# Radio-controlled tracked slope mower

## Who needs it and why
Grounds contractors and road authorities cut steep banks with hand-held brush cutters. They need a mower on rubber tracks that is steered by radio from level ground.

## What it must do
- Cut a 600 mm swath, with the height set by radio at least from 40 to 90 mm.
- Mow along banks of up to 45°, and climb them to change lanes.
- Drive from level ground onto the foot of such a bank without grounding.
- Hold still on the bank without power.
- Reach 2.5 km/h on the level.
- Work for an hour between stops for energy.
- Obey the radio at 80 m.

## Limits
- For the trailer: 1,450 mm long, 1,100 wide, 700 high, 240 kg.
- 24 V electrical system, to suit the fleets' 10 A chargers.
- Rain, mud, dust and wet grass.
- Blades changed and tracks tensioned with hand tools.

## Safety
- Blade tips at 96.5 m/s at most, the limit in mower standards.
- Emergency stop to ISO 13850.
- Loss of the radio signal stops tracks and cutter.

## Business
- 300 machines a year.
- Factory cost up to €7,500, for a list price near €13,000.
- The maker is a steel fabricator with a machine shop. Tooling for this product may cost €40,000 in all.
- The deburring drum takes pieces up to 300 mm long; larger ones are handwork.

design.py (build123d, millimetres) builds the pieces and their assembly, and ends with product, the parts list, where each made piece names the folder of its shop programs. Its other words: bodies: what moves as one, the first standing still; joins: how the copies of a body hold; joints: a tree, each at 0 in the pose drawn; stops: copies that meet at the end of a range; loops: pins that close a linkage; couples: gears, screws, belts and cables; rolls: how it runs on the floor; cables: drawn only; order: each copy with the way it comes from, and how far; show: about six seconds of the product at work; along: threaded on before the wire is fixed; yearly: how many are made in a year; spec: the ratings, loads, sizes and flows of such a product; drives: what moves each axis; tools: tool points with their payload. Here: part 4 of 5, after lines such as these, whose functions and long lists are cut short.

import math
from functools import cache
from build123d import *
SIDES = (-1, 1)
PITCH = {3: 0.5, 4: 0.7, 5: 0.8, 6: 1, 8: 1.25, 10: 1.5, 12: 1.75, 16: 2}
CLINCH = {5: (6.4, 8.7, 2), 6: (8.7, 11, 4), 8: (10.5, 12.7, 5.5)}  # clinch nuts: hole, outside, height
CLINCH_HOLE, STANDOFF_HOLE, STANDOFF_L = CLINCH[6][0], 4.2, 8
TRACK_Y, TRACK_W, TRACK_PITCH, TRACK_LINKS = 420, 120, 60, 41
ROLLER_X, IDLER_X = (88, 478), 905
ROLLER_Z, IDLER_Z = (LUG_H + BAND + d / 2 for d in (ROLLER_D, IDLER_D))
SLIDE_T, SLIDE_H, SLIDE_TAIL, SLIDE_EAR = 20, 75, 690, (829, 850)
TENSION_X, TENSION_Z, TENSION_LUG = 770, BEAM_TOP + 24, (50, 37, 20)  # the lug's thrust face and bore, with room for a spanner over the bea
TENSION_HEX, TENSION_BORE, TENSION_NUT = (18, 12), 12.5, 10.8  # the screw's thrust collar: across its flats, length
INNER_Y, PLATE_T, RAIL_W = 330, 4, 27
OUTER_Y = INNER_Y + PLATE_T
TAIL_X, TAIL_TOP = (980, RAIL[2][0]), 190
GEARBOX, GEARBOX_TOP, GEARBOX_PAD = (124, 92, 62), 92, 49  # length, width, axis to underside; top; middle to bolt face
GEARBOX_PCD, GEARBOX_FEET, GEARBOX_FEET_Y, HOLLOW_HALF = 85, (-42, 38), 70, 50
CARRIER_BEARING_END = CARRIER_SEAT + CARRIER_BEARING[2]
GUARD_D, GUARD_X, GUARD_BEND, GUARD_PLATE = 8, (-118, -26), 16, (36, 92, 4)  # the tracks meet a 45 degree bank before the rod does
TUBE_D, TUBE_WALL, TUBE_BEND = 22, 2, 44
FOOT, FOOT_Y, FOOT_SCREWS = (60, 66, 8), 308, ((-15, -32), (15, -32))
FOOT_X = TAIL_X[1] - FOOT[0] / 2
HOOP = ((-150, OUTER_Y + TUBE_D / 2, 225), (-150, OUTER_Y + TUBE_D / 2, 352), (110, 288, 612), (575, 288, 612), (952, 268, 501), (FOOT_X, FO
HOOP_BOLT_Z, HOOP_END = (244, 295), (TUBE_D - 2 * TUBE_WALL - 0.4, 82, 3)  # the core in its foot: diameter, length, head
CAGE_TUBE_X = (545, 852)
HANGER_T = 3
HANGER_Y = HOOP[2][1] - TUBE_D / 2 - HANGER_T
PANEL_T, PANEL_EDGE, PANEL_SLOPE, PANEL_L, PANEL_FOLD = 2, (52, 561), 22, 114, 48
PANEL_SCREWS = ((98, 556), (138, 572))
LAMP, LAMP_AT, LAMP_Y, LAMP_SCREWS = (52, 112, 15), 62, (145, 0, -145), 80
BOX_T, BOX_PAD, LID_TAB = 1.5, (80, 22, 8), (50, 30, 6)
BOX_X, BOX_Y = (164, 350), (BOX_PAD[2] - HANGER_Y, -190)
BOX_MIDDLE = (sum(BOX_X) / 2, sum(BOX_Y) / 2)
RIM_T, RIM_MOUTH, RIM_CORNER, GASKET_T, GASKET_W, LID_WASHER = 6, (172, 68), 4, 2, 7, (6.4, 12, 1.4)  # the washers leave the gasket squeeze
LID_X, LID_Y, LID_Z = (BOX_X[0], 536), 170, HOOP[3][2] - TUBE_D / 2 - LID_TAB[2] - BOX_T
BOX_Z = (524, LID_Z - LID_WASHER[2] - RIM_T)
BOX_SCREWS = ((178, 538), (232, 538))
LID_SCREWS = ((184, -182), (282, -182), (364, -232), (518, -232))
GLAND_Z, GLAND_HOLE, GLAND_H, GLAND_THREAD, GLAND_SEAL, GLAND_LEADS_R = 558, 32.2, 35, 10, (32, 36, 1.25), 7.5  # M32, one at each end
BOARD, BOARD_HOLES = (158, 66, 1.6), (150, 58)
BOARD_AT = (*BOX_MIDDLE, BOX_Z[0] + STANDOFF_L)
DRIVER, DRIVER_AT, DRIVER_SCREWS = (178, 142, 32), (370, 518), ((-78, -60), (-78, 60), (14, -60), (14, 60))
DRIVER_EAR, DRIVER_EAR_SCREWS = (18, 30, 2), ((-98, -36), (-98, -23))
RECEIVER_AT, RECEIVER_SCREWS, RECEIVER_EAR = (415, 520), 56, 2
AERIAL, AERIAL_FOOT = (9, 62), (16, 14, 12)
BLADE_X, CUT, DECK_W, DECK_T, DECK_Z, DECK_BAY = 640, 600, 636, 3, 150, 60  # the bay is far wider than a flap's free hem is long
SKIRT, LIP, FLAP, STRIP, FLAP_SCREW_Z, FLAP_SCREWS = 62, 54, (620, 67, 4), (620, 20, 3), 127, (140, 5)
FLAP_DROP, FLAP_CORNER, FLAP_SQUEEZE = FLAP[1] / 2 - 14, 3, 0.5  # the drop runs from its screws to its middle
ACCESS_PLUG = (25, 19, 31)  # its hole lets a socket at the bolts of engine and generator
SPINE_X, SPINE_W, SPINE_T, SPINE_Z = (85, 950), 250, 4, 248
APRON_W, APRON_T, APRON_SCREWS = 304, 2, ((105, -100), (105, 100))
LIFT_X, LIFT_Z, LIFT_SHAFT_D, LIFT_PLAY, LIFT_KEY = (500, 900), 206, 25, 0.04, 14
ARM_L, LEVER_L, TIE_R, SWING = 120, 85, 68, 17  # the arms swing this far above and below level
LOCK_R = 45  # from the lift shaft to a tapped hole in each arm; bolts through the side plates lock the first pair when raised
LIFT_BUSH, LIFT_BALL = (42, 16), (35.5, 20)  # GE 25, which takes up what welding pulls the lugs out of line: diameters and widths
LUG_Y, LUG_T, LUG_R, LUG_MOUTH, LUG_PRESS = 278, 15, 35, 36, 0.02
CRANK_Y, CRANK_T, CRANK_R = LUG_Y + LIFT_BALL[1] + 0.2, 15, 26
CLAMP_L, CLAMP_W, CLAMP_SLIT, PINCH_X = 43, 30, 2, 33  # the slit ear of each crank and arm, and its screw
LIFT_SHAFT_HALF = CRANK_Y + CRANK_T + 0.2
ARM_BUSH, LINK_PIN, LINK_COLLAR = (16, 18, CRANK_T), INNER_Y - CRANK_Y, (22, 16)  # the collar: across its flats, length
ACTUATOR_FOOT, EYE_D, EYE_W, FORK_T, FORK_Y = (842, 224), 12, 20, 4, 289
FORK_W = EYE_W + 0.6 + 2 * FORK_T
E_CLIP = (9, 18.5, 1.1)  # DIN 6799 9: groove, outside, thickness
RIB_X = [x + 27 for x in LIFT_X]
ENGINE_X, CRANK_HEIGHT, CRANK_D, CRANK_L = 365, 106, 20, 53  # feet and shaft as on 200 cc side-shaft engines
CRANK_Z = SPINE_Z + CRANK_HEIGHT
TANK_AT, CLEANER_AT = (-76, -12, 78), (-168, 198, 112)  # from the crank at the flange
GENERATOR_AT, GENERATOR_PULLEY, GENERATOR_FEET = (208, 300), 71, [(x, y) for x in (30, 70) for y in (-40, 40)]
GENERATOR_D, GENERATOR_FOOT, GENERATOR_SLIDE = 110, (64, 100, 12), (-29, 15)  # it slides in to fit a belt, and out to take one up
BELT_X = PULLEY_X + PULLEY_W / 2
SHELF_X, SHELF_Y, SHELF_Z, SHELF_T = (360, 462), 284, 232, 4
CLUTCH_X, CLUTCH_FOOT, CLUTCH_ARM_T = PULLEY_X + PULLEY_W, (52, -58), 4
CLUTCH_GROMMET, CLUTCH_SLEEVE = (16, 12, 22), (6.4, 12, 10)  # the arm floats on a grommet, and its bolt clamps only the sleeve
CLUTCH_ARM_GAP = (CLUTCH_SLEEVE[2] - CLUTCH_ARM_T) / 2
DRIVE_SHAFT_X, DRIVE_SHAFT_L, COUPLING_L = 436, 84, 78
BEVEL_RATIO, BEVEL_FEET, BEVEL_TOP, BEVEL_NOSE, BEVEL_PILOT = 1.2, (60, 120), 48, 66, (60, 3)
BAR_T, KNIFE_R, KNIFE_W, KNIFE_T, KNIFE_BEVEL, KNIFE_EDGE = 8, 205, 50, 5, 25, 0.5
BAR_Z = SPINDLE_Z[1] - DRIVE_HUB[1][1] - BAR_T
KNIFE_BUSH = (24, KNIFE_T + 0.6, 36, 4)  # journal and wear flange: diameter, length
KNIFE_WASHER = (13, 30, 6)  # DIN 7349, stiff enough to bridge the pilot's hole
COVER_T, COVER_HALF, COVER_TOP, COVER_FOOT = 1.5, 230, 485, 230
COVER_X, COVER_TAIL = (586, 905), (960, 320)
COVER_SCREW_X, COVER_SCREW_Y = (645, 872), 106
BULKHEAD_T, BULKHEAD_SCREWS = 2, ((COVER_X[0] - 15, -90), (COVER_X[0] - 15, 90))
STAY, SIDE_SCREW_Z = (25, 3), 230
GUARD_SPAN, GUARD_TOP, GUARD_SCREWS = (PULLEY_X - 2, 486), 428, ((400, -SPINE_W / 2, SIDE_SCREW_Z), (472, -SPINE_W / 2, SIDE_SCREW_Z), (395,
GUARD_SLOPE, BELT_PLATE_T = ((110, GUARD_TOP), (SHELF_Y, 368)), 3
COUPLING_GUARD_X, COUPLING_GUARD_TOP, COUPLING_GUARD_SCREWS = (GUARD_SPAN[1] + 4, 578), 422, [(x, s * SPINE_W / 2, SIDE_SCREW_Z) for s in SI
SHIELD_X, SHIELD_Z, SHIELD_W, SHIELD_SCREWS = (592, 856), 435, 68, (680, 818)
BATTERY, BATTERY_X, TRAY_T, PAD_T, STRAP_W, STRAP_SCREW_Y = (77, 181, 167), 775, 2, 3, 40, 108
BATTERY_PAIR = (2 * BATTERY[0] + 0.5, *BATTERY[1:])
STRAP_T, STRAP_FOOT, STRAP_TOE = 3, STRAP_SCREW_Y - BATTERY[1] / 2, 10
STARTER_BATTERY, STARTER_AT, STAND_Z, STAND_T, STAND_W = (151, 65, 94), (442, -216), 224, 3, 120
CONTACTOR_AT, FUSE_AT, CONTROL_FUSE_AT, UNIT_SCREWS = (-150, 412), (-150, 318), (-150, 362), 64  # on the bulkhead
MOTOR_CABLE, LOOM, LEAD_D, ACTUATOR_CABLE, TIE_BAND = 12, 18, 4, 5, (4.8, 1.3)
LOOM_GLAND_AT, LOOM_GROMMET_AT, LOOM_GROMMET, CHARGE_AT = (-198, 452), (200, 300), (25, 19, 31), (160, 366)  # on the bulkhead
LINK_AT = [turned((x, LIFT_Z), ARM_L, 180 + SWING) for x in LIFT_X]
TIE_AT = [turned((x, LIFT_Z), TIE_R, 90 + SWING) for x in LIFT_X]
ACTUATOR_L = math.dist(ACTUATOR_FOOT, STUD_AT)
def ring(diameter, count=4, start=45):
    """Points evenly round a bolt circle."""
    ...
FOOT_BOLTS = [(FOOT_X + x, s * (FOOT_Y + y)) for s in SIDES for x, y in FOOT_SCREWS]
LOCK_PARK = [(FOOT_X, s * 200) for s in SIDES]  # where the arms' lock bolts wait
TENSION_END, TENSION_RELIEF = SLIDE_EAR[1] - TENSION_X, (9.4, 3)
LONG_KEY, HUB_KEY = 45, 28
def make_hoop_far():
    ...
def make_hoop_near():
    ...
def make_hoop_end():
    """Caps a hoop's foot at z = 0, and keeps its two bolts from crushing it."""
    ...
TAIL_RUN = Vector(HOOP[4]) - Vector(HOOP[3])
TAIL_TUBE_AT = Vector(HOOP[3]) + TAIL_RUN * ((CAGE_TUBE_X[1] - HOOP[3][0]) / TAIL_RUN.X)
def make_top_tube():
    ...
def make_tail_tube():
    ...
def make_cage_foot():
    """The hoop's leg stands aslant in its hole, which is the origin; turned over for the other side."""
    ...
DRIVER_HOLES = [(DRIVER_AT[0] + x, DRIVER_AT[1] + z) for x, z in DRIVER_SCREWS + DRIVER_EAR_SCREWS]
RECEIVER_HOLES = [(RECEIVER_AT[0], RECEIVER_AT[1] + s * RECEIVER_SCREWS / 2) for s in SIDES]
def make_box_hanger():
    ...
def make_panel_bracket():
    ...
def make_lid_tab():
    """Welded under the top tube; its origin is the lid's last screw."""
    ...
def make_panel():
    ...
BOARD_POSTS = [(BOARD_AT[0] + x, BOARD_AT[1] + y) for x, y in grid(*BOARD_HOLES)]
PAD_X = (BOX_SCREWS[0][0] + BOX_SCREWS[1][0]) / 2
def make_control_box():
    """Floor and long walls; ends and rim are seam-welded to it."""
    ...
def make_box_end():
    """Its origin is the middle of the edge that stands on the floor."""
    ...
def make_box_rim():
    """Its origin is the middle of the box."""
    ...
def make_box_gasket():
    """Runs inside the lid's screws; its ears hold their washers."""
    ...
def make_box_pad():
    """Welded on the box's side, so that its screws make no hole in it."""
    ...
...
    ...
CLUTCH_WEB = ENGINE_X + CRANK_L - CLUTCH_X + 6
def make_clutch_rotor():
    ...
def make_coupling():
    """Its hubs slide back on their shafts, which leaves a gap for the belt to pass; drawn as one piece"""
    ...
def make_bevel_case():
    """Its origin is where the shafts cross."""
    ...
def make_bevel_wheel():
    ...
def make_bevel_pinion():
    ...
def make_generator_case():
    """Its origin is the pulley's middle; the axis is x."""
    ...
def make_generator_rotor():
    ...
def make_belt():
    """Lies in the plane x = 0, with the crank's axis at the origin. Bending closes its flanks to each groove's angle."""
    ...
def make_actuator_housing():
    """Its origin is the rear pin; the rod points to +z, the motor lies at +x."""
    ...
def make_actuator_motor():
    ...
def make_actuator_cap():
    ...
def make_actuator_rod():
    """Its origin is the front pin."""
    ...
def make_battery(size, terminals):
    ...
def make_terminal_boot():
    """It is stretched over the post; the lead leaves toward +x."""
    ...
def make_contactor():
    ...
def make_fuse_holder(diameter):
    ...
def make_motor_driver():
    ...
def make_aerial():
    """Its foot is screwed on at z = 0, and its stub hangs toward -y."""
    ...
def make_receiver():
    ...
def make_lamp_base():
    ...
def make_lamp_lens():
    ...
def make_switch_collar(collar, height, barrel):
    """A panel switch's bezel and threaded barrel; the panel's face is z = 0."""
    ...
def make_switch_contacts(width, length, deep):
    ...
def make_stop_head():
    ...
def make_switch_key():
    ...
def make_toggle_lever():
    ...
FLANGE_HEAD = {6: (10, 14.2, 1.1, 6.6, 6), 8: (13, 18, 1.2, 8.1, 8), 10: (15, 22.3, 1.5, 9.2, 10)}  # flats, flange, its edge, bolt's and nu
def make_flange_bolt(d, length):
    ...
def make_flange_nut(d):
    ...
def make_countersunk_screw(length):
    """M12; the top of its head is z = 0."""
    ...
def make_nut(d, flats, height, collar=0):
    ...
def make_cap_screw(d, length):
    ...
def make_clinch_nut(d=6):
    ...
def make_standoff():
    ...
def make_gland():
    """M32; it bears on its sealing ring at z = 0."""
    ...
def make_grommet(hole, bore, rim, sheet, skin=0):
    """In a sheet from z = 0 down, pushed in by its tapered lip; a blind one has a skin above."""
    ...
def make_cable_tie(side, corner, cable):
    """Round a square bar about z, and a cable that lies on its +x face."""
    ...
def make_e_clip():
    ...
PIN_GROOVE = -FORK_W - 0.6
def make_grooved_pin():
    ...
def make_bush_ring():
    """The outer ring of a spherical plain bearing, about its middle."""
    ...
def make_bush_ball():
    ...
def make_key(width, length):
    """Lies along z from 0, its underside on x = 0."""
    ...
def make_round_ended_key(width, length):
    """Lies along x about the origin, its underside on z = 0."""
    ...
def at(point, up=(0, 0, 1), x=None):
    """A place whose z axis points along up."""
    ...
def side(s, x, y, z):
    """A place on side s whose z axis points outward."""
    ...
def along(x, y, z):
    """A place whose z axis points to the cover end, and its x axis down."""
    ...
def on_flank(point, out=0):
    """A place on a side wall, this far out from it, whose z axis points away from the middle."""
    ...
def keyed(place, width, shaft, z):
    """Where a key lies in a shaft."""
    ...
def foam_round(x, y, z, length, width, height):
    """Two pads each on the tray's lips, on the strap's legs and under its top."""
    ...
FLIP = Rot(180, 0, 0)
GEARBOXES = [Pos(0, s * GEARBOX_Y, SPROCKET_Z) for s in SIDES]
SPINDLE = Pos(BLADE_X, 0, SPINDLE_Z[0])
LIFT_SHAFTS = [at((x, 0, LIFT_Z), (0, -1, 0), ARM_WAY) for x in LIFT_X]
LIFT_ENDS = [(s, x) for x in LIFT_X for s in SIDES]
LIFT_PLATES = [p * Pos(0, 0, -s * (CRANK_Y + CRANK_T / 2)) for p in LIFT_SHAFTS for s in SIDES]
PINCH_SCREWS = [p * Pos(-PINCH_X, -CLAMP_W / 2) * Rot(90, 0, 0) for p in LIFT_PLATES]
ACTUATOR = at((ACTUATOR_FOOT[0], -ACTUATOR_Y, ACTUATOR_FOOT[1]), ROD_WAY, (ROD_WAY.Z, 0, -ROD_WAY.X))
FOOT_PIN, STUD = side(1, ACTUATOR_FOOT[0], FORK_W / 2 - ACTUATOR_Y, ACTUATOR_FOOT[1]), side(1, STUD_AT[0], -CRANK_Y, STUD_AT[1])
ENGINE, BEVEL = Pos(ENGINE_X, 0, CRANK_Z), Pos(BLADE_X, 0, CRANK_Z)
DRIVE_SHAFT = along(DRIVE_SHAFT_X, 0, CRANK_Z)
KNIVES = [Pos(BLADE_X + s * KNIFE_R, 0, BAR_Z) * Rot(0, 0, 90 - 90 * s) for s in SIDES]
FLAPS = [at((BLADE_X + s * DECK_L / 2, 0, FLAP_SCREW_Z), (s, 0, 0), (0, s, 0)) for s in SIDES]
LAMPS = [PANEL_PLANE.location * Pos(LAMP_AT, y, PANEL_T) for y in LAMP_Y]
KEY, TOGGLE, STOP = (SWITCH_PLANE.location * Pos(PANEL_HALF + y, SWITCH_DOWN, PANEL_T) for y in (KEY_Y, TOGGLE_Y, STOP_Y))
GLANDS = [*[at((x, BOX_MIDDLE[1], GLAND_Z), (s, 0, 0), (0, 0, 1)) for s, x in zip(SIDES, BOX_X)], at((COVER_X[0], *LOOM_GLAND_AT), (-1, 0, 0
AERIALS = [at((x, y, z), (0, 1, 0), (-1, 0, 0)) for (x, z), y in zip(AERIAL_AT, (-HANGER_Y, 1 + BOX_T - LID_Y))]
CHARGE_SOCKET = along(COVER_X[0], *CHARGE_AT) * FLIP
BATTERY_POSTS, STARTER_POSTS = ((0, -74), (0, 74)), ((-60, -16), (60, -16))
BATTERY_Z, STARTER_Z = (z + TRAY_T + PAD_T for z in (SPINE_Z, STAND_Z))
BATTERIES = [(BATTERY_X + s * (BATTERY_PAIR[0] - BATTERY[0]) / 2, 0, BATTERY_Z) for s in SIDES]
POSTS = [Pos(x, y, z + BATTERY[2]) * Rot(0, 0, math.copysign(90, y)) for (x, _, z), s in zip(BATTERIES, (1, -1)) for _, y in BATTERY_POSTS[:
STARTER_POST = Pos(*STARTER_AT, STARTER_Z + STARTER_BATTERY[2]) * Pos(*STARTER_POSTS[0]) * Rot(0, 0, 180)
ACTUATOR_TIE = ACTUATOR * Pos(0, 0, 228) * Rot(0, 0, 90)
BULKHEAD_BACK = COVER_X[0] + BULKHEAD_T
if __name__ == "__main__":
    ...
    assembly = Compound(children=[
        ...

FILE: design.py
        *[p * Pos(GEARBOX_FEET[0], e * GEARBOX_FEET_Y / 2, -GEARBOX[2] - GUARD_PLATE[2]) * FLIP * make_flange_bolt(8, 16) for p in GEARBOXES for e in SIDES],  # Guard bolt

        Pos(0, 0, 0) * make_hoop_near(),  # Hoop near-1
        Pos(0, 0, 0) * make_hoop_far(),  # Hoop far-1
        *[Pos(HOOP[0][0], s * HOOP[0][1], HOOP[0][2]) * make_hoop_end() for s in SIDES],  # Hoop end
        at((CAGE_TUBE_X[0], 0, HOOP[3][2]), (1, 0, 0), (0, 1, 0)) * make_top_tube(),  # Top tube-1
        at((TAIL_TUBE_AT.X, 0, TAIL_TUBE_AT.Z), (TAIL_RUN.X, 0, TAIL_RUN.Z), (0, 1, 0)) * make_tail_tube(),  # Tail tube-1
        *[Pos(FOOT_X, s * FOOT_Y, HOOP[5][2]) * Rot(90 - 90 * s, 0, 0) * make_cage_foot() for s in SIDES],  # Cage foot
        *[Pos(x, y, TAIL_TOP + FOOT[2]) * make_flange_bolt(8, 25) for x, y in FOOT_BOLTS],  # Foot bolt
        *[Pos(x, y, TAIL_TOP - PLATE_T) * FLIP * make_flange_nut(8) for x, y in FOOT_BOLTS],  # Foot nut
        *[Pos(x, y, TAIL_TOP) * make_flange_bolt(10, 35) for x, y in LOCK_PARK],  # Arm lock bolt
        *[Pos(x, y, TAIL_TOP - PLATE_T) * FLIP * make_flange_nut(10) for x, y in LOCK_PARK],  # Arm lock nut
        *[side(s, HOOP[0][0], OUTER_Y + TUBE_D, z) * make_flange_bolt(8, 35) for s in SIDES for z in HOOP_BOLT_Z],  # Hoop bolt
        *[side(s, HOOP[0][0], INNER_Y, z) * FLIP * make_flange_nut(8) for s in SIDES for z in HOOP_BOLT_Z],  # Hoop nut
        Pos(0, -HANGER_Y, 0) * make_box_hanger(),  # Box hanger-1
        Pos(0, HANGER_Y + HANGER_T, 0) * make_panel_bracket(),  # Panel bracket-1
        Pos(*LID_SCREWS[3], LID_Z + BOX_T) * make_lid_tab(),  # Lid tab-1
        Pos(0, 0, 0) * make_panel(),  # Panel-1
        *[side(s, x, HANGER_Y + HANGER_T, z) * make_flange_bolt(6, 10) for s in SIDES for x, z in PANEL_SCREWS],  # Panel bolt
        *[side(s, x, HANGER_Y - PANEL_T, z) * FLIP * make_clinch_nut() for s in SIDES for x, z in PANEL_SCREWS],  # Panel nut
        *[p * make_lamp_base() for p in LAMPS],  # Lamp base
        LAMPS[0] * Pos(0, 0, 8) * make_lamp_lens(),  # Red lens-1
        LAMPS[1] * Pos(0, 0, 8) * make_lamp_lens(),  # Yellow lens-1
        LAMPS[2] * Pos(0, 0, 8) * make_lamp_lens(),  # Clear lens-1
        *[p * Pos(0, e * LAMP_SCREWS / 2, -PANEL_T) * FLIP * make_cap_screw(4, 8) for p in LAMPS for e in SIDES],  # Lamp screw
        STOP * make_switch_collar(29.5, 11, 22),  # Stop button collar-1
        STOP * Pos(0, 0, 11) * make_stop_head(),  # Stop button head-1
        STOP * Pos(0, 0, -PANEL_T - 6) * make_ring(22, 29, 6),  # Stop button nut-1
        STOP * Pos(0, 0, -13) * make_switch_contacts(29.5, 38, 34),  # Stop button contacts-1
        KEY * make_switch_collar(34, 9, 22),  # Key switch collar-1
        KEY * Pos(0, 0, 9) * make_switch_key(),  # Key switch key-1
        KEY * Pos(0, 0, -PANEL_T - 6) * make_ring(22, 29, 6),  # Key switch nut-1
        KEY * Pos(0, 0, -13) * make_switch_contacts(29.5, 38, 34),  # Key switch contacts-1
        TOGGLE * make_switch_collar(17, 3, 12),  # Toggle switch collar-1
        TOGGLE * Pos(0, 0, 3) * make_toggle_lever(),  # Toggle switch lever-1
        TOGGLE * Pos(0, 0, -PANEL_T - 3) * make_ring(12, 17, 3),  # Toggle switch nut-1
        TOGGLE * Pos(0, 0, -13) * make_switch_contacts(20, 28, 22),  # Toggle switch contacts-1
        Pos(0, 0, 0) * make_control_box(),  # Control box-1
        *[at((x, BOX_MIDDLE[1], BOX_Z[0] + BOX_T), (s, 0, 0), (0, s, 0)) * make_box_end() for s, x in zip((1, -1), BOX_X)],  # Box end
        Pos(*BOX_MIDDLE, BOX_Z[1]) * make_box_rim(),  # Box rim-1
        side(-1, PAD_X, -BOX_Y[0], BOX_SCREWS[0][1]) * make_box_pad(),  # Box pad-1
        Pos(*BOX_MIDDLE, BOX_Z[1] + RIM_T) * make_box_gasket(),  # Box gasket-1
        *[Pos(x, y, BOX_Z[1] + RIM_T) * make_ring(*LID_WASHER) for x, y in LID_SCREWS[:3]],  # Lid washer
        Pos(0, 0, LID_Z) * make_box_lid(),  # Box lid-1
        *[side(-1, x, HANGER_Y + HANGER_T, z) * make_flange_bolt(6, 10) for x, z in BOX_SCREWS],  # Box bolt
        *[Pos(x, y, LID_Z + BOX_T + t) * make_flange_bolt(6, 12) for (x, y), t in zip(LID_SCREWS, (0, 0, 0, LID_TAB[2]))],  # Lid bolt
        Pos(*LID_SCREWS[3], LID_Z) * FLIP * make_clinch_nut(),  # Lid nut-1
        *[p * Pos(0, 0, 0.8 * GLAND_SEAL[2]) * make_gland() for p in GLANDS],  # Gland
        *[p * make_ring(*GLAND_SEAL) for p in GLANDS],  # Gland seal
        *[p * Pos(0, 0, -t) * FLIP * make_nut(32, 41, 7) for p, t in zip(GLANDS, (BOX_T, BOX_T, BULKHEAD_T))],  # Gland nut
        *[p * make_standoff() for p in [*[Pos(x, y, BOX_Z[0]) for x, y in BOARD_POSTS], *[side(1, x, -HANGER_Y - HANGER_T, z) for x, z in RECEIVER_HOLES]]],  # Standoff
        Pos(*BOARD_AT) * make_control_board(),  # Control board-1
        *[Pos(x, y, BOARD_AT[2] + BOARD[2]) * make_cap_screw(3, 6) for x, y in BOARD_POSTS],  # Board screw
        side(-1, DRIVER_AT[0], HANGER_Y + HANGER_T, DRIVER_AT[1]) * make_motor_driver(),  # Motor driver-1
        *[side(-1, x, HANGER_Y + HANGER_T + DRIVER[2], z) * make_cap_screw(5, 40) for x, z in DRIVER_HOLES[:4]],  # Driver screw
        *[side(-1, x, HANGER_Y + HANGER_T + DRIVER_EAR[2], z) * make_cap_screw(5, 8) for x, z in DRIVER_HOLES[4:]],  # Ear screw

        *[side(1, x, -HANGER_Y, z) * make_clinch_nut(5) for x, z in DRIVER_HOLES],  # Driver nut
        side(1, RECEIVER_AT[0], STANDOFF_L - HANGER_T - HANGER_Y, RECEIVER_AT[1]) * make_receiver(),  # Receiver-1
        *[side(1, x, RECEIVER_EAR + STANDOFF_L - HANGER_T - HANGER_Y, z) * make_cap_screw(3, 6) for x, z in RECEIVER_HOLES],  # Receiver screw
        *[p * make_aerial() for p in AERIALS],  # Aerial
        *[p * Pos(0, 0, -t) * FLIP * make_cap_screw(5, 10) for p, t in zip(AERIALS, (HANGER_T, BOX_T))],  # Aerial screw

        Pos(BLADE_X, 0, DECK_Z) * make_deck(),  # Deck-1
        *[Pos(x, y, DECK_Z - DECK_T) * FLIP * make_grommet(*ACCESS_PLUG, DECK_T, 1) for x, y in ACCESS_AT],  # Deck plug
        Pos(0, 0, 0) * make_spine(),  # Spine-1
        *[p * FLIP * make_clinch_nut() for p in [*[Pos(x, y, SPINE_Z - SPINE_T) for x, y in SPINE_TOP_NUTS], *[on_flank(point, -SPINE_T) for point in SPINE_SIDE_NUTS]]],  # Spine nut
        *[at((x, 0, DECK_Z), (1, 0, 0), (0, 1, 0)) * make_deck_rib() for x in RIB_X],  # Deck rib
        Pos(0, 0, 0) * make_generator_shelf(),  # Generator shelf-1
        on_flank(GUARD_SCREWS[2], -SHELF_T) * FLIP * make_clinch_nut(),  # Shelf nut-1
        Pos(*STARTER_AT, DECK_Z) * make_battery_stand(),  # Battery stand-1
        *[Pos(x, y, STAND_Z - STAND_T) * FLIP * make_clinch_nut() for x, y in STARTER_SCREWS],  # Stand nut
        *[at((x, s * LUG_Y, LIFT_Z), (0, s, 0), (-s, 0, 0)) * make_shaft_lug() for s, x in LIFT_ENDS],  # Shaft lug
        side(-1, ACTUATOR_FOOT[0], FORK_Y - FORK_T / 2, ACTUATOR_FOOT[1]) * make_deck_rail(),  # Deck rail-1
        side(-1, ACTUATOR_FOOT[0], FORK_Y - FORK_W + FORK_T / 2, ACTUATOR_FOOT[1]) * make_actuator_lug(),  # Actuator lug-1
        *[p * make_flap() for p in FLAPS],  # Flap
        *[p * Pos(0, 0, FLAP[2] - FLAP_SQUEEZE) * make_flap_strip() for p in FLAPS],  # Flap strip
        *[p * Pos(x, 0, FLAP[2] - FLAP_SQUEEZE + STRIP[2]) * make_flange_bolt(6, 16) for p in FLAPS for x in FLAP_HOLES],  # Flap bolt
        *[p * Pos(x, 0, -DECK_T) * FLIP * make_flange_nut(6) for p in FLAPS for x in FLAP_HOLES],  # Flap nut
        Pos(0, 0, SPINE_Z) * make_apron(),  # Apron-1
        *[Pos(x, y, SPINE_Z + APRON_T) * make_flange_bolt(6, 12) for x, y in APRON_SCREWS],  # Apron bolt

        *[side(s, x, LUG_Y + LIFT_BALL[1] / 2, LIFT_Z) * make_bush_ring() for s, x in LIFT_ENDS],  # Shaft bush
        *[side(s, x, LUG_Y + LIFT_BALL[1] / 2, LIFT_Z) * make_bush_ball() for s, x in LIFT_ENDS],  # Shaft bush ball
        *[p * make_lift_shaft() for p in LIFT_SHAFTS],  # Lift shaft
        LIFT_PLATES[0] * make_lift_crank(),  # Lift crank-1
        LIFT_PLATES[2] * make_tie_crank(),  # Tie crank-1
        *[p * make_lift_arm() for p in LIFT_PLATES[1::2]],  # Lift arm
        *[keyed(p, 8, LIFT_SHAFT_D, -LIFT_KEY / 2) * make_key(8, LIFT_KEY) for p in LIFT_PLATES],  # Lift key
        *[p * make_cap_screw(8, 30) for p in PINCH_SCREWS],  # Pinch screw
        *[side(s, x, LIFT_SHAFT_HALF, LIFT_Z) * make_ring(10.5, 30, 2.5) for s, x in LIFT_ENDS],  # Lift washer
        *[side(s, x, LIFT_SHAFT_HALF + 2.5, LIFT_Z) * make_flange_bolt(10, 20) for s, x in LIFT_ENDS],  # Lift bolt
        *[side(s, x, CRANK_Y, z) * make_ring(*ARM_BUSH) for x, z in LINK_AT for s in SIDES],  # Arm bush
        *[side(s, x, INNER_Y, z) * FLIP * make_link_pin() for x, z in LINK_AT for s in SIDES],  # Link pin
        *[side(s, x, OUTER_Y, z) * make_flange_bolt(10, 25) for x, z in LINK_AT for s in SIDES],  # Link bolt
        side(-1, TIE_AT[0][0], CRANK_Y + CRANK_T + 0.3, TIE_AT[0][1]) * make_tie_bar(),  # Tie bar-1
        *[side(-1, x, CRANK_Y + CRANK_T, z) * make_tie_pin() for x, z in TIE_AT],  # Tie pin
        STUD * make_actuator_stud(),  # Actuator stud-1
        FOOT_PIN * make_grooved_pin(),  # Actuator pin-1
        *[p * Rot(0, 0, 90) * make_e_clip() for p in (STUD * Pos(0, 0, STUD_GROOVE[1] + 0.05), FOOT_PIN * Pos(0, 0, PIN_GROOVE - E_CLIP[2] - 0.05))],  # Actuator clip
        ACTUATOR * make_actuator_housing(),  # Actuator housing-1
        ACTUATOR * Pos(41, 0, 50) * make_actuator_motor(),  # Actuator motor-1
        ACTUATOR * Pos(41, 0, 190) * make_actuator_cap(),  # Actuator cap-1
        ACTUATOR * Pos(0, 0, ACTUATOR_L) * make_actuator_rod(),  # Actuator rod-1
        ACTUATOR_TIE * make_cable_tie(36, 7, ACTUATOR_CABLE),  # Actuator tie-1

        ENGINE * make_crankcase(),  # Crankcase-1
        ENGINE * make_fan_shroud(),  # Fan shroud-1
        ENGINE * at((-232, 0, 0), (-1, 0, 0), (0, 0, 1)) * make_recoil_starter(),  # Recoil starter-1
        ENGINE * Pos(TANK_AT) * make_fuel_tank(),  # Fuel tank-1
        ENGINE * Pos(TANK_AT) * Pos(-10, 0, 124) * make_fuel_cap(),  # Fuel cap-1
        ENGINE * Pos(-30, 170, 146) * make_silencer(),  # Silencer-1
        ENGINE * Pos(CLEANER_AT) * make_air_cleaner(),  # Air cleaner-1
        ENGINE * at((-222, -140, 5), (1, 0, 0), (0, 1, 0)) * make_starter_motor(),  # Starter motor-1
        along(ENGINE_X, 0, CRANK_Z) * make_crankshaft(),  # Crankshaft-1
        *[Pos(x, y, SPINE_Z - SPINE_T) * FLIP * make_flange_bolt(8, 25) for x, y in ENGINE_BOLTS],  # Engine bolt
        *[Pos(x, y, SPINE_Z + 12) * make_flange_nut(8) for x, y in ENGINE_BOLTS],  # Engine nut
        along(BELT_X, 0, CRANK_Z) * make_crank_pulley(),  # Crank pulley-1
        Pos(CLUTCH_X, 0, CRANK_Z) * make_clutch_field(),  # Clutch field-1
        along(CLUTCH_X, 0, CRANK_Z) * make_clutch_rotor(),  # Clutch rotor-1
        along(CLUTCH_X + CLUTCH_WEB, 0, CRANK_Z) * make_cap_screw(8, 25),  # Crank screw-1
        Pos(*CLUTCH_SCREW, SPINE_Z + CLUTCH_ARM_GAP + CLUTCH_ARM_T) * make_grommet(*CLUTCH_GROMMET, CLUTCH_ARM_T),  # Clutch grommet-1
        Pos(*CLUTCH_SCREW, SPINE_Z) * make_ring(*CLUTCH_SLEEVE),  # Clutch sleeve-1
        Pos(*CLUTCH_SCREW, SPINE_Z + CLUTCH_SLEEVE[2]) * make_flange_bolt(6, 20),  # Clutch bolt-1
        DRIVE_SHAFT * make_drive_shaft(),  # Drive shaft-1
        *[keyed(DRIVE_SHAFT, 6, CRANK_D, z + DRIVE_KEY / 2) * Rot(0, 90, 0) * make_round_ended_key(6, DRIVE_KEY) for z, _ in DRIVE_SHAFT_SEATS],  # Drive key
        DRIVE_SHAFT * Pos(0, 0, DRIVE_SHAFT_L - 30) * make_coupling(),  # Coupling-1
        BEVEL * make_bevel_case(),  # Bevel case-1
        BEVEL * make_bevel_wheel(),  # Bevel wheel-1
        along(BLADE_X, 0, CRANK_Z) * make_bevel_pinion(),  # Bevel pinion-1
        *[Pos(x, y, SPINE_Z + 8) * make_flange_bolt(8, 20) for x, y in BEVEL_BOLTS],  # Bevel bolt
        *[Pos(x, y, SPINE_Z - SPINE_T) * FLIP * make_clinch_nut(8) for x, y in BEVEL_BOLTS],  # Bevel nut
        SPINDLE * make_spindle(),  # Spindle-1
        Pos(BLADE_X, 0, DECK_Z + CARRIER_BEARING_END) * make_spindle_spacer(),  # Spindle spacer-1
        BEVEL * Pos(0, 0, BEVEL_TOP) * make_flange_bolt(10, 110),  # Spindle screw-1
        Pos(BLADE_X, 0, BAR_Z) * make_blade_bar(),  # Blade bar-1
        *[p * Pos(0, 0, -KNIFE_T - 0.3) * make_knife() for p in KNIVES],  # Knife
        *[p * FLIP * make_knife_bush() for p in KNIVES],  # Knife bush
        *[p * FLIP * Pos(0, 0, KNIFE_BUSH[1] + KNIFE_BUSH[3]) * make_countersunk_screw(40) for p in KNIVES],  # Knife bolt
        *[p * Pos(0, 0, BAR_T) * make_ring(*KNIFE_WASHER) for p in KNIVES],  # Knife washer
        *[p * Pos(0, 0, BAR_T + KNIFE_WASHER[2]) * make_nut(12, 18, 10.8, 3.6) for p in KNIVES],  # Knife nut
        Pos(BELT_X, *GENERATOR_AT) * make_generator_case(),  # Generator case-1
        along(BELT_X, *GENERATOR_AT) * make_generator_rotor(),  # Generator rotor-1
        *[Pos(x, y, SHELF_Z - SHELF_T) * FLIP * make_flange_bolt(8, 16) for x, y in GENERATOR_BOLTS],  # Generator bolt
        Pos(BELT_X, 0, CRANK_Z) * make_belt(),  # Belt-1
        at((GUARD_SPAN[0] - BELT_PLATE_T, 0, 0), (1, 0, 0), (0, 1, 0)) * make_belt_plate(),  # Belt plate-1
        Pos(0, 0, 0) * make_belt_guard(),  # Belt guard-1
        Pos(0, 0, 0) * make_coupling_guard(),  # Coupling guard-1
        *[on_flank(p, COVER_T) * make_flange_bolt(6, 10) for p in (*GUARD_SCREWS, *COUPLING_GUARD_SCREWS)],  # Belt guard bolt

        Pos(BATTERY_X, 0, SPINE_Z) * make_battery_tray(),  # Battery tray-1
        Pos(BATTERY_X, 0, SPINE_Z + TRAY_T) * make_battery_pad(),  # Battery pad-1
        *[Pos(p) * make_battery(BATTERY, BATTERY_POSTS) for p in BATTERIES],  # Battery
        Pos(BATTERY_X, 0, SPINE_Z + TRAY_T) * make_battery_strap(),  # Battery strap-1
        Pos(*STARTER_AT, STAND_Z) * make_starter_tray(),  # Starter tray-1
        Pos(*STARTER_AT, STAND_Z + TRAY_T) * make_starter_pad(),  # Starter pad-1
        Pos(*STARTER_AT, STARTER_Z) * make_battery(STARTER_BATTERY, STARTER_POSTS),  # Starter battery-1
        STARTER_POST * make_terminal_boot(),  # Starter fuse-1
        *[p * make_terminal_boot() for p in POSTS[:3]],  # Terminal boot
        *[p * make_foam_pad() for p in [*foam_round(BATTERY_X, 0, BATTERY_Z, *BATTERY_PAIR), *foam_round(*STARTER_AT, STARTER_Z, *STARTER_BATTERY)]],  # Foam pad
        Pos(*STARTER_AT, STAND_Z + TRAY_T) * make_starter_strap(),  # Starter strap-1
        *[Pos(x, y, z + TRAY_T + STRAP_T) * make_flange_bolt(6, 16) for points, z in ((STRAP_SCREWS, SPINE_Z), (STARTER_SCREWS, STAND_Z)) for x, y in points],  # Strap bolt
        Pos(0, 0, 0) * make_bulkhead(),  # Bulkhead-1
        *[Pos(x, y, SPINE_Z + BULKHEAD_T) * make_flange_bolt(6, 12) for x, y in BULKHEAD_SCREWS],  # Bulkhead bolt
        *[Pos(COVER_SCREW_X[0], s * COVER_SCREW_Y, COVER_TOP - COVER_T - BULKHEAD_T) * FLIP * make_clinch_nut() for s in SIDES],  # Bulkhead nut
        along(BULKHEAD_BACK, *LOOM_GROMMET_AT) * make_grommet(*LOOM_GROMMET, BULKHEAD_T),  # Grommet-1
        CHARGE_SOCKET * make_switch_collar(29.5, 14, 22),  # Charging socket-1
        CHARGE_SOCKET * Pos(0, 0, -BULKHEAD_T - 6) * make_ring(22, 29, 6),  # Charging socket nut-1
        at((BULKHEAD_BACK, *CONTACTOR_AT), (1, 0, 0), (0, 1, 0)) * make_contactor(),  # Contactor-1
        at((BULKHEAD_BACK, *FUSE_AT), (1, 0, 0), (0, 1, 0)) * make_fuse_holder(40),  # Main fuse-1
        at((BULKHEAD_BACK, *CONTROL_FUSE_AT), (1, 0, 0), (0, 1, 0)) * make_fuse_holder(34),  # Control fuse-1
        *[along(COVER_X[0], y, z) * FLIP * make_cap_screw(5, 10) for y, z in UNIT_HOLES],  # Unit screw
        Pos(COVER_SCREW_X[1], 0, 0) * make_cover_stay(),  # Cover stay-1
        *[on_flank(p, STAY[1]) * make_flange_bolt(6, 12) for p in STAY_SCREWS],  # Stay bolt
        *[Pos(COVER_SCREW_X[1], s * COVER_SCREW_Y, STAY_TOP) * FLIP * make_clinch_nut() for s in SIDES],  # Stay nut
        Pos(0, 0, 0) * make_red_cover(),  # Red cover-1
        *[Pos(x, s * COVER_SCREW_Y, COVER_TOP) * make_flange_bolt(6, 10) for x in COVER_SCREW_X for s in SIDES],  # Cover bolt
        Pos(0, COVER_HALF, SHIELD_Z) * make_heat_shield(),  # Heat shield-1
        *[side(1, x, COVER_HALF + COVER_T, SHIELD_Z - 18) * make_flange_bolt(6, 10) for x in SHIELD_SCREWS],  # Shield bolt
        *[side(1, x, COVER_HALF - COVER_T, SHIELD_Z - 18) * FLIP * make_clinch_nut() for x in SHIELD_SCREWS],  # Shield nut
    ])


# ---- The product ----

S235, S355, SHEET, C45, FREE_CUTTING, ALUMINIUM = "mild steel S235", "structural steel S355", "steel DC01", "steel C45", "free-cutting steel 11SMnPb30", "aluminium 6061-T6"
BLACK, RED, ZINC = "black paint", "#d8142c paint", "zinc steel"


def made(material, finish, *names):
    return {name: {"folder": name.lower().replace(" ", "_"), "material": material, "finish": finish} for name in names}


def thread(d, start, end, male=False, pitch=None):
    return {"male": male, "d": d, "pitch": pitch or PITCH[d], "from": list(start), "to": list(end)}


def unit(name, parts):
    """The parts of one bought unit: name -> (material, finish, grams) and, if it has any, its threads."""
    return {part: {"bought": name, "material": v[0], "finish": v[1], "grams": v[2], **({"threads": v[3]} if len(v) > 3 else {})} for part, v in parts.items()}


def standard(name, *pieces):
    return {piece: {"bought": name} for piece in pieces}


def bolts(d, length, *names, locked=False):
    threads = [thread(d, (0, 0, -2 * PITCH[d]), (0, 0, -length), True)]
    return {name: {"bought": f"serrated hex flange bolt M{d} x {length}, class 8.8, zinc plated, DIN 6921" + locked * ", with a thread-locking patch", "material": "steel, class 8.8", "finish": ZINC, "threads": threads} for name in names}


def locked_screws(d, length, *names):
    threads = [thread(d, (0, 0, 0), (0, 0, -length), True)]
    return {name: {"bought": f"socket cap screw ISO 4762 M{d} x {length}, class 8.8, zinc plated, with a thread-locking patch", "material": "steel, class 8.8", "finish": ZINC, "threads": threads} for name in names}


def nuts(d, *names):
    threads = [thread(d, (0, 0, 0), (0, 0, FLANGE_HEAD[d][4]))]
    return {name: {"bought": f"serrated flange nut M{d}, class 8, zinc plated, DIN 6923", "material": "steel, class 8", "finish": ZINC, "threads": threads} for name in names}


def panel_switch(name, short, knob, finish, barrel, nut):
    pitch, grams = (1.5, 14) if barrel > 12 else (0.75, 3)
    return unit(name, {
        f"{short} collar": ("PA6", "black plastic", grams, [thread(barrel, (0, 0, -13), (0, 0, -0.5), True, pitch)]), f"{short} {knob}": ("PA6", finish, grams / 2),
        f"{short} nut": ("PA6", "grey plastic", grams / 5, [thread(barrel, (0, 0, 0), (0, 0, nut), False, pitch)]), f"{short} contacts": ("PA6", "grey plastic", 14 + grams)})


GEARBOX_THREADS = [thread(8, (x, s * GEARBOX_PAD, z), (x, s * (GEARBOX_PAD - 15), z)) for s in SIDES for x, z in ring(GEARBOX_PCD)] + [thread(8, (x, s * GEARBOX_FEET_Y / 2, -GEARBOX[2]), (x, s * GEARBOX_FEET_Y / 2, 15 - GEARBOX[2])) for x in GEARBOX_FEET for s in SIDES]
EAR_THREADS = [thread(5, (s * UNIT_SCREWS / 2, 0, 0), (s * UNIT_SCREWS / 2, 0, 9)) for s in SIDES]
GENERATOR_THREADS = [thread(8, *[(x, y, SHELF_Z - GENERATOR_AT[1] + z) for z in (0, GENERATOR_FOOT[2])]) for x, y in GENERATOR_FEET]

pieces = {
    **made(S235, BLACK, "Side plate near", "Side plate far", "Cross tube", "Drive beam", "Tail plate", "Bumper", "Track beam", "Outrigger", "Outrigger flange", "Outrigger cap", "Tension lug", "Idler slide"),
    **made(S235, BLACK, "Hoop near", "Hoop far", "Hoop end", "Top tube", "Tail tube", "Cage foot", "Box hanger", "Panel bracket", "Lid tab", "Box rim", "Box pad"),
    **made(S235, BLACK, "Deck", "Spine", "Deck rib", "Deck rail", "Generator shelf", "Belt plate", "Battery stand", "Shaft lug", "Actuator lug", "Flap strip", "Cover stay", "Battery strap", "Starter strap"),
    **made(S235, RED, "Guard rod", "Guard plate"),
    **made(S355, BLACK, "Bearing boss", "Blade bar", "Lift crank", "Tie crank", "Lift arm", "Tie bar"),
    **made(SHEET, BLACK, "Panel", "Control box", "Box end", "Box lid", "Belt guard", "Coupling guard", "Bulkhead", "Battery tray", "Starter tray"),
    **made(SHEET, RED, "Red cover"),
    **made(SHEET, ZINC, "Apron", "Heat shield"),
    **made(C45, ZINC, "Wheel axle", "Tension screw", "Sprocket shaft", "Drive hub", "Lift shaft", "Link pin", "Tie pin", "Drive shaft", "Spindle", "Knife bush"),
    **made(C45, "grey paint", "Sprocket"),
    **made(FREE_CUTTING, ZINC, "Wheel hub", "Guide sleeve", "Shaft spacer", "Spindle spacer"),
    **made(ALUMINIUM, "aluminium", "Bearing carrier", "Spindle housing", "Crank pulley"),
    **made("alloy steel 42CrMo4", "blackened steel", "Knife"),
    **made("alloy steel 42CrMo4", ZINC, "Actuator stud"),
    **made("PA6-GF30", "black plastic", "Roller wheel", "Idler wheel"),
    **made("rubber EPDM", "black rubber", "Flap", "Battery pad", "Starter pad"),
    **made("foam", "black foam", "Box gasket"),  # closed-cell EPDM
    **made("FR4", "green plastic", "Control board"),

    "Track": {"bought": f"rubber track {TRACK_W} x {TRACK_PITCH} x {TRACK_LINKS}, steel cords and embedded links", "material": "rubber", "finish": "#38383a rubber", "grams": 8000, "flexible": True},
    "Belt": {"bought": "cogged V-belt AX28, 13 x 8, inside length 711", "material": "rubber", "finish": "black rubber", "grams": 75, "flexible": True},
    **unit("worm gearbox size 050, 30:1, hollow output 25, sealed and oil filled", {
        "Gearbox case": ("cast aluminium", "aluminium", 1450, GEARBOX_THREADS), "Worm": ("case-hardened steel", "steel", 450), "Worm wheel": ("bronze", "bronze", 330), "Hollow shaft": ("steel", "steel", 650),
        "Output bearing": ("bearing steel", "steel", 190), "Output seal": ("rubber NBR", "black rubber", 20), "Worm bearing": ("bearing steel", "steel", 80), "Worm seal": ("rubber NBR", "black rubber", 15),
        "Worm cap": ("rubber NBR", "dark grey rubber", 15), "Oil plug": ("rubber NBR", "dark grey rubber", 5)}),
    **unit("brushless motor 24 V 800 W 3000 rpm, 2.6 N m, Hall sensors, 4 N m spring brake", {
        "Motor shield": ("cast aluminium", "aluminium", 420, [thread(6, (x, y, 0), (x, y, 14)) for x, y in MOTOR_BOLTS]), "Motor barrel": ("aluminium", BLACK, 600), "Motor tail": ("cast aluminium", "aluminium", 140),
        "Motor stator": ("electrical steel and copper", "copper", 1800), "Hall sensor ring": ("FR4", "green plastic", 12), "Motor bearing": ("bearing steel", "steel", 45), "Motor brake": ("steel", "blackened steel", 950), "Motor rotor": ("steel", "steel", 950)}),
    **unit("petrol engine 212 cc, 4.5 kW, side shaft 20 mm, electric start, 12 V charging coil and fused harness, for slopes", {
        "Crankcase": ("cast aluminium", "dark grey paint", 8500), "Fan shroud": ("pressed steel", BLACK, 1900), "Recoil starter": ("pressed steel", BLACK, 600), "Fuel tank": ("steel", BLACK, 2600), "Fuel cap": ("PA6", "black plastic", 60),
        "Silencer": ("pressed steel", "#2a2a2c paint", 1200), "Air cleaner": ("PP", "black plastic", 450), "Starter motor": ("steel", "grey paint", 1300),
        "Crankshaft": ("forged steel", "steel", 1800, [thread(8, (0, 0, CRANK_L - 25), (0, 0, CRANK_L))])}),
    **unit("electromagnetic clutch with spring brake, 24 V 50 W, 40 N m, bores 20", {"Clutch field": ("steel", ZINC, 1700), "Clutch rotor": ("steel", "steel", 1400)}),
    **unit("jaw coupling size 24, 55 x 78, clamp hubs, keyed bores 20", {"Coupling": ("aluminium", "aluminium", 330)}),
    **unit("spiral bevel gearbox 1.2:1, 6 kW, hollow output 25", {"Bevel case": ("cast aluminium", "grey paint", 1700), "Bevel wheel": ("case-hardened steel", "steel", 1300), "Bevel pinion": ("case-hardened steel", "steel", 500)}),
    **unit("generator 28 V 1200 W with regulator and pulley", {"Generator case": ("cast aluminium", "aluminium", 2500, GENERATOR_THREADS), "Generator rotor": ("steel", "steel", 1800)}),
    **unit("electric linear actuator 24 V, 2500 N, 7 mm/s, stroke 50, self-locking, with end switches and potentiometer", {
        "Actuator housing": ("aluminium", "dark grey paint", 750), "Actuator motor": ("steel", "aluminium", 550), "Actuator cap": ("PA6", "black plastic", 30), "Actuator rod": ("stainless steel", "chrome", 350)}),
    **unit("sealed lead-acid battery 12 V 20 Ah", {"Battery": ("ABS", "black plastic", 5900)}),
    **unit("sealed lead-acid starter battery 12 V 9 Ah", {"Starter battery": ("ABS", "black plastic", 2600)}),
    **unit("battery terminal fuse 150 A in a rubber cover", {"Starter fuse": ("rubber", "red plastic", 30)}),
    **unit("terminal boot 30 mm", {"Terminal boot": ("rubber", "red plastic", 8)}),
    **unit("contactor 125 A, coil 24 V, M5 brass inserts", {"Contactor": ("PBT", "black plastic", 350, EAR_THREADS)}),
    **unit("stud fuse holder with 100 A fuse, M5 brass inserts", {"Main fuse": ("PBT", "black plastic", 90, EAR_THREADS)}),
    **unit("stud fuse holder with 15 A fuse, M5 brass inserts", {"Control fuse": ("PBT", "black plastic", 55, EAR_THREADS)}),
    **unit("two-channel brushless motor driver 24 V, 2 x 40 A, 2 x 80 A peak, with brake outputs and a hard-wired enable input, IP65", {"Motor driver": ("aluminium", "#242426 paint", 950)}),
    **unit("radio receiver 2.4 GHz, 8 channels, 5 V, two aerial sockets, no pulses without a signal, IP67", {"Receiver": ("ABS", "black plastic", 25)}),
    **unit("stub aerial 2.4 GHz with coaxial lead, M5 brass insert", {"Aerial": ("TPU", "black plastic", 9, [thread(5, (0, 0, 0), (0, 0, AERIAL_FOOT[2] - 2))])}),
    **unit("charging socket 22 mm, 2 poles, 24 V 10 A, with screw cap, IP67", {
        "Charging socket": ("PA6", "black plastic", 16, [thread(22, (0, 0, -13), (0, 0, -0.5), True, 1.5)]), "Charging socket nut": ("PA6", "black plastic", 2, [thread(22, (0, 0, 0), (0, 0, 6), False, 1.5)])}),
    **unit("LED marker lamp 24 V 2 W, 112 x 52, M4 brass inserts", {
        "Lamp base": ("ABS", "chrome", 40, [thread(4, (0, s * LAMP_SCREWS / 2, 0), (0, s * LAMP_SCREWS / 2, 7)) for s in SIDES]),
        "Red lens": ("PC", "#d01030 plastic", 15), "Yellow lens": ("PC", "#e2d428 plastic", 15), "Clear lens": ("PC", "#dce6f0 plastic", 15)}),
    **panel_switch("emergency stop switch 22 mm, domed 40 mm head, twist release, 2 NC, 10 A, IP65", "Stop button", "head", "red plastic", 22, 6),
    **panel_switch("keylock main switch 22 mm, 2 positions, 2 NO, 10 A, IP65", "Key switch", "key", "black plastic", 22, 6),
    **panel_switch("toggle switch 12 mm, 15 A", "Toggle switch", "lever", "chrome", 12, 3),

    **unit("sealed ball bearing 6204-2RS, 20 x 47 x 14", {"Wheel bearing inner": ("bearing steel", "steel", 30), "Wheel bearing outer": ("bearing steel", "steel", 76)}),
    **unit("sealed ball bearing 6205-2RS, 25 x 52 x 15", {"Carrier bearing inner": ("bearing steel", "steel", 38), "Carrier bearing outer": ("bearing steel", "steel", 90)}),
    **unit("bore circlip DIN 472 47 x 1.75, groove 49.5 x 1.85", {"Wheel circlip": ("spring steel", "blackened steel", 6.5)}),
    **unit("bore circlip DIN 472 52 x 2, groove 55 x 2.15", {"Carrier circlip": ("spring steel", "blackened steel", 8)}),
    **unit("shaft circlip DIN 471 30 x 1.5, groove 28.6 x 1.6", {"Hub circlip": ("spring steel", "blackened steel", 3.2)}),
    **unit("rotary shaft seal 30 x 52 x 7, type AS, nbr", {"Carrier seal": ("rubber", "black rubber", 19)}),
    **unit("spherical plain bearing GE 25 UK, 25 x 42 x 20, PTFE lined", {"Shaft bush": ("steel with PTFE lining", "steel", 58), "Shaft bush ball": ("bearing steel", "chrome", 60)}),
    **unit(f"wrapped composite bush 16 x 18 x {CRANK_T}", {"Arm bush": ("steel with bronze and PTFE lining", "bronze", 6)}),
    **unit(f"parallel key DIN6885 B 8 x 7 x {LONG_KEY}, steel C45", {"Gearbox key": (C45, "steel", 20)}),
    **unit(f"parallel key DIN6885 B 8 x 7 x {HUB_KEY}, steel C45", {"Hub key": (C45, "steel", 12)}),
    **unit(f"parallel key DIN6885 B 8 x 7 x {LIFT_KEY}, steel C45", {"Lift key": (C45, "steel", 6)}),
    **unit(f"parallel key DIN6885 A 6 x 6 x {DRIVE_KEY}, steel C45", {"Drive key": (C45, "steel", 7)}),
    **{name: {"bought": "large washer ISO7093 M10, 30 x 2.5, zinc steel", "material": "steel", "finish": ZINC, "grams": 12} for name in ("End washer", "Lift washer")},
    **unit("heavy washer DIN7349 M12, 30 x 6, zinc steel", {"Knife washer": ("steel", ZINC, 27)}),
    **unit("headed pin 12 x 33 with a groove for an E-clip", {"Actuator pin": ("steel", ZINC, 34)}),
    **unit("rubber grommet for a 25 mm hole, 25 x 19, 2 mm panel", {"Grommet": ("rubber", "black rubber", 2.8)}),
    **unit("rubber grommet for a 20 mm hole, 20 x 15, 3 mm panel", {"Tube grommet": ("rubber", "black rubber", 2.2)}),
    **unit("rubber grommet for a 16 mm hole, 16 x 12, 4 mm panel", {"Clutch grommet": ("rubber NBR", "black rubber", 1.3)}),
    **unit("round spacer M6 x 10, bore 6.4, outside 12, zinc steel", {"Clutch sleeve": ("steel", ZINC, 6.4)}),
    **unit("rubber grommet, blind, for a 25 mm hole, 25 x 19, 3 mm panel", {"Deck plug": ("rubber", "black rubber", 3.5)}),
    **{name: {"bought": f"rubber-lined steel P-clip for {d} mm, 12 wide, hole for M5", "material": "steel", "finish": ZINC, "grams": grams} for name, d, grams in (("Cable clip", MOTOR_CABLE, 7), ("Loom clip", LOOM, 9), ("Lead clip", LEAD_D, 4))},
    **unit("ribbed plug for 40 x 30 tube", {"Bumper plug": ("PE", "black plastic", 9)}),
    **unit("self-adhesive closed-cell foam pad, EPDM", {"Foam pad": ("foam", "black foam", 0.6)}),
    **unit("spacer ring 6.4 x 12 x 1.4", {"Lid washer": ("steel", ZINC, 0.9)}),
    **unit("cable tie 4.8 x 200, UV-proof", {"Actuator tie": ("PA66", "black plastic", 1.2)}),
    **unit("flat sealing washer for an M32 gland, 32 x 36 x 1.25", {"Gland seal": ("rubber NBR", "black rubber", 0.3)}),
    **unit(f"blind clinch standoff M3 x {STANDOFF_L}", {"Standoff": ("steel", ZINC, 0.6, [thread(3, (0, 0, 2), (0, 0, STANDOFF_L))])}),
    **unit("gland lock nut M32 x 1.5", {"Gland nut": ("PA6", "black plastic", 5, [thread(32, (0, 0, 0), (0, 0, 7), False, 1.5)])}),
    # The insert has a slit hole for each lead and comes out, so that the plugs pass; it is not drawn
    **unit("cable gland M32 x 1.5, nylon, IP68, with a multi-hole insert", {"Gland": ("PA6", "black plastic", 30, [thread(32, (0, 0, -GLAND_THREAD), (0, 0, -0.5), True, 1.5)])}),
    **{name: {"bought": "self-clinching nut M8, zinc steel", "material": "steel", "finish": ZINC, "grams": 3.5, "threads": [thread(8, (0, 0, -0.9), (0, 0, CLINCH[8][2]))]} for name in ("Carrier nut", "Bevel nut")},
    **standard("ORING 51x2", "Spindle O-ring"),  # NBR, 70 Shore A
    **standard("DIN6799 9", "Actuator clip", "Tension clip"),
    **standard("CLINCH M6", "Cap nut", "Panel nut", "Lid nut", "Spine nut", "Shelf nut", "Stand nut", "Bulkhead nut", "Stay nut", "Shield nut"),
    **standard("CLINCH M5", "Driver nut", "Clip nut"),
    **standard("ISO7089 M16", "Axle washer"),
    **standard("ISO7040 M16", "Axle nut"),
    **standard("ISO7040 M12", "Knife nut"),
    **standard("ISO4032 M12", "Tension nut"),
    **standard("ISO10642 M12x40", "Knife bolt"),  # class 10.9
    **standard("ISO4762 M3x6", "Board screw", "Receiver screw"),
    **standard("ISO4762 M4x8", "Lamp screw"),
    **standard("ISO4762 M5x8", "Clip screw", "Ear screw"),
    **standard("ISO4762 M5x10", "Unit screw", "Aerial screw"),
    **standard("ISO4762 M5x40", "Driver screw"),
    **locked_screws(8, 25, "Carrier screw", "Crank screw"),
    **locked_screws(8, 30, "Pinch screw"),
    **bolts(6, 10, "Panel bolt", "Box bolt", "Belt guard bolt", "Cover bolt", "Shield bolt"),

    **bolts(6, 12, "Cap bolt", "Lid bolt", "Apron bolt", "Bulkhead bolt", "Stay bolt"),
    **bolts(6, 16, "Flap bolt", "Strap bolt", locked=True),
    **bolts(6, 20, "Motor bolt"),
    **bolts(6, 20, "Clutch bolt", locked=True),
    **bolts(8, 16, "Outrigger bolt", "Gearbox bolt", "Guard bolt", "Generator bolt", locked=True),
    **bolts(8, 20, "Hub bolt", "Bevel bolt", "Carrier bolt", locked=True),
    **bolts(8, 25, "Engine bolt", "Foot bolt"),
    **bolts(8, 35, "Hoop bolt"),
    **bolts(10, 20, "End bolt", "Lift bolt", locked=True),
    **bolts(10, 110, "Spindle screw", locked=True),
    **bolts(10, 25, "Link bolt", locked=True),
    **bolts(10, 35, "Arm lock bolt"),
    **bolts(10, 40, "Guide bolt"),
    **nuts(6, "Flap nut"),
    **nuts(8, "Foot nut", "Hoop nut", "Engine nut"),
    **nuts(10, "Guide nut", "Arm lock nut"),
}
for name in ("Actuator stud", "Tie pin"):
    pieces[name]["threads"] = [thread(10, (0, 0, -STUD_THREAD), (0, 0, -STUD_RELIEF[1]), True)]
for plate, radii in (("Lift crank", (TIE_R, LEVER_L)), ("Tie crank", (TIE_R,)), ("Lift arm", ())):
    pieces[plate]["threads"] = [thread(8, (-PINCH_X, CLAMP_SLIT / 2, 0), (-PINCH_X, CLAMP_W / 2, 0)), *[thread(10, (0, -r, -CRANK_T / 2), (0, -r, CRANK_T / 2)) for r in radii], thread(10, (LOCK_R, 0, -CRANK_T / 2), (LOCK_R, 0, CRANK_T / 2))]
pieces["Tension screw"]["threads"] = [thread(12, (0, 0, TENSION_HEX[1] + TENSION_RELIEF[1]), (0, 0, TENSION_END), True)]
pieces["Idler slide"]["threads"] = [thread(12, *[(x - IDLER_X, TENSION_Z - IDLER_Z, 0) for x in SLIDE_EAR])]
for springy in ("Wheel circlip", "Hub circlip", "Carrier circlip", "Actuator tie", "Grommet", "Tube grommet", "Deck plug", "Clutch grommet", "Spindle O-ring"):
    pieces[springy]["flexible"] = True


def copies(numbers, *names):
    """The copies with these numbers; a plain number means 1 up to it."""
    return [f"{name}-{n}" for name in names for n in (range(1, numbers + 1) if isinstance(numbers, int) else numbers)]


def pair(k):
    return (2 * k - 1, 2 * k)


def four(k):
    return range(4 * k - 3, 4 * k + 1)


def joined(how, base, others):
    return [[other, base, how] for other in others]


def hinge(name, on, point, axis, **more):
    """A hinge that moves the body of the same name."""
    return {"name": name, "type": "hinge", "on": on, "moves": name, "at": list(point), "axis": list(axis), **more}


X, Y, Z = Vector(1, 0, 0), Vector(0, 1, 0), Vector(0, 0, 1)
TRACKS = ((1, -1, "near"), (2, 1, "far"))  # copy number, side, name
AXLE_NAMES = [f"{name} {wheel}" for _, _, name in TRACKS for wheel in ("first roller", "second roller", "idler")]
AXLE_WHEELS = [copies(pair(k), name) for k, name in ((1, "Roller wheel"), (2, "Roller wheel"), (1, "Idler wheel"), (3, "Roller wheel"), (4, "Roller wheel"), (2, "Idler wheel"))]
ENGINE_PARTS = copies(1, "Crankcase", "Fan shroud", "Recoil starter", "Fuel tank", "Fuel cap", "Silencer", "Air cleaner", "Starter motor")
ACTUATOR_PARTS = copies(1, "Actuator housing", "Actuator motor", "Actuator cap")
LIFT_PLATE_NAMES = ("Lift crank-1", "Lift arm-1", "Tie crank-1", "Lift arm-2")
SPINE_NUTS = copies(len(SPINE_TOP_NUTS) + len(SPINE_SIDE_NUTS), "Spine nut")


def lift_body(k, crank):
    return [crank, *copies([k], "Lift shaft", "Lift arm", "Tie pin"), *copies(pair(k), "Shaft bush ball", "Lift key", "Pinch screw", "Lift washer", "Lift bolt", "Arm bush")]


bodies = {
    "frame": ["Side plate near-1"],
    "deck": [
        *copies(1, "Deck", "Spine", "Deck rail", "Actuator lug", "Generator shelf", "Shelf nut", "Battery stand", "Apron", "Actuator pin", "Clutch field", "Clutch grommet", "Clutch sleeve", "Clutch bolt", "Bevel case", "Generator case", "Belt", "Belt plate", "Belt guard", "Coupling guard"),
        *copies(1, "Spindle housing", "Spindle O-ring", "Grommet", "Charging socket", "Charging socket nut"), *copies(len(ACCESS_AT), "Deck plug"), *copies(2, "Loom clip"), *copies(3, "Lead clip"), *copies(range(3, 8), "Clip screw", "Clip nut"),
        *copies(1, "Battery tray", "Battery pad", "Battery strap", "Starter tray", "Starter pad", "Starter battery", "Starter fuse", "Starter strap", "Bulkhead", "Contactor", "Main fuse", "Control fuse", "Cover stay", "Red cover", "Heat shield"),
        *copies(2, "Deck rib", "Stand nut", "Flap", "Flap strip", "Apron bolt", "Battery", "Bulkhead bolt", "Bulkhead nut", "Stay nut", "Shield bolt", "Shield nut"), *copies(3, "Terminal boot"), *copies(12, "Foam pad"),
        *copies(4, "Shaft lug", "Shaft bush", "Carrier bolt", "Carrier nut", "Engine bolt", "Engine nut", "Bevel bolt", "Bevel nut", "Generator bolt", "Strap bolt", "Stay bolt", "Cover bolt"),
        *copies(6, "Unit screw"), *copies(7, "Belt guard bolt"), *copies(10, "Flap bolt", "Flap nut"), *SPINE_NUTS, *ENGINE_PARTS, "Actuator clip-2",
        *copies([3], "Carrier bearing outer", "Carrier circlip", "Carrier seal", "Gland", "Gland seal", "Gland nut")],
    "first crank": [*lift_body(1, "Lift crank-1"), "Actuator stud-1", "Actuator clip-1"],
    "second crank": lift_body(2, "Tie crank-1"),
    "tie": ["Tie bar-1"],
    "actuator": [*ACTUATOR_PARTS, "Actuator tie-1"],
    "lift": ["Actuator rod-1"],
    "crankshaft": [*copies(1, "Crankshaft", "Crank pulley", "Clutch rotor", "Crank screw", "Drive shaft", "Coupling", "Bevel pinion"), *copies(2, "Drive key")],
    "generator": ["Generator rotor-1"],
    "cutter": [*copies(1, "Spindle", "Spindle spacer", "Spindle screw", "Bevel wheel", "Blade bar"), *copies([3], "Carrier bearing inner", "Gearbox key", "Hub key", "Drive hub", "End washer", "End bolt"), *copies(four(3), "Hub bolt"), *copies(2, "Knife bush", "Knife bolt", "Knife washer", "Knife nut")],
    "first knife": ["Knife-1"],
    "second knife": ["Knife-2"],
}
for a, name in enumerate(AXLE_NAMES, 1):
    bodies[name] = [f"Wheel axle-{a}", *copies(pair(a), "Wheel bearing inner", "Wheel hub", "Hub circlip", "Axle washer", "Axle nut"), *AXLE_WHEELS[a - 1]]
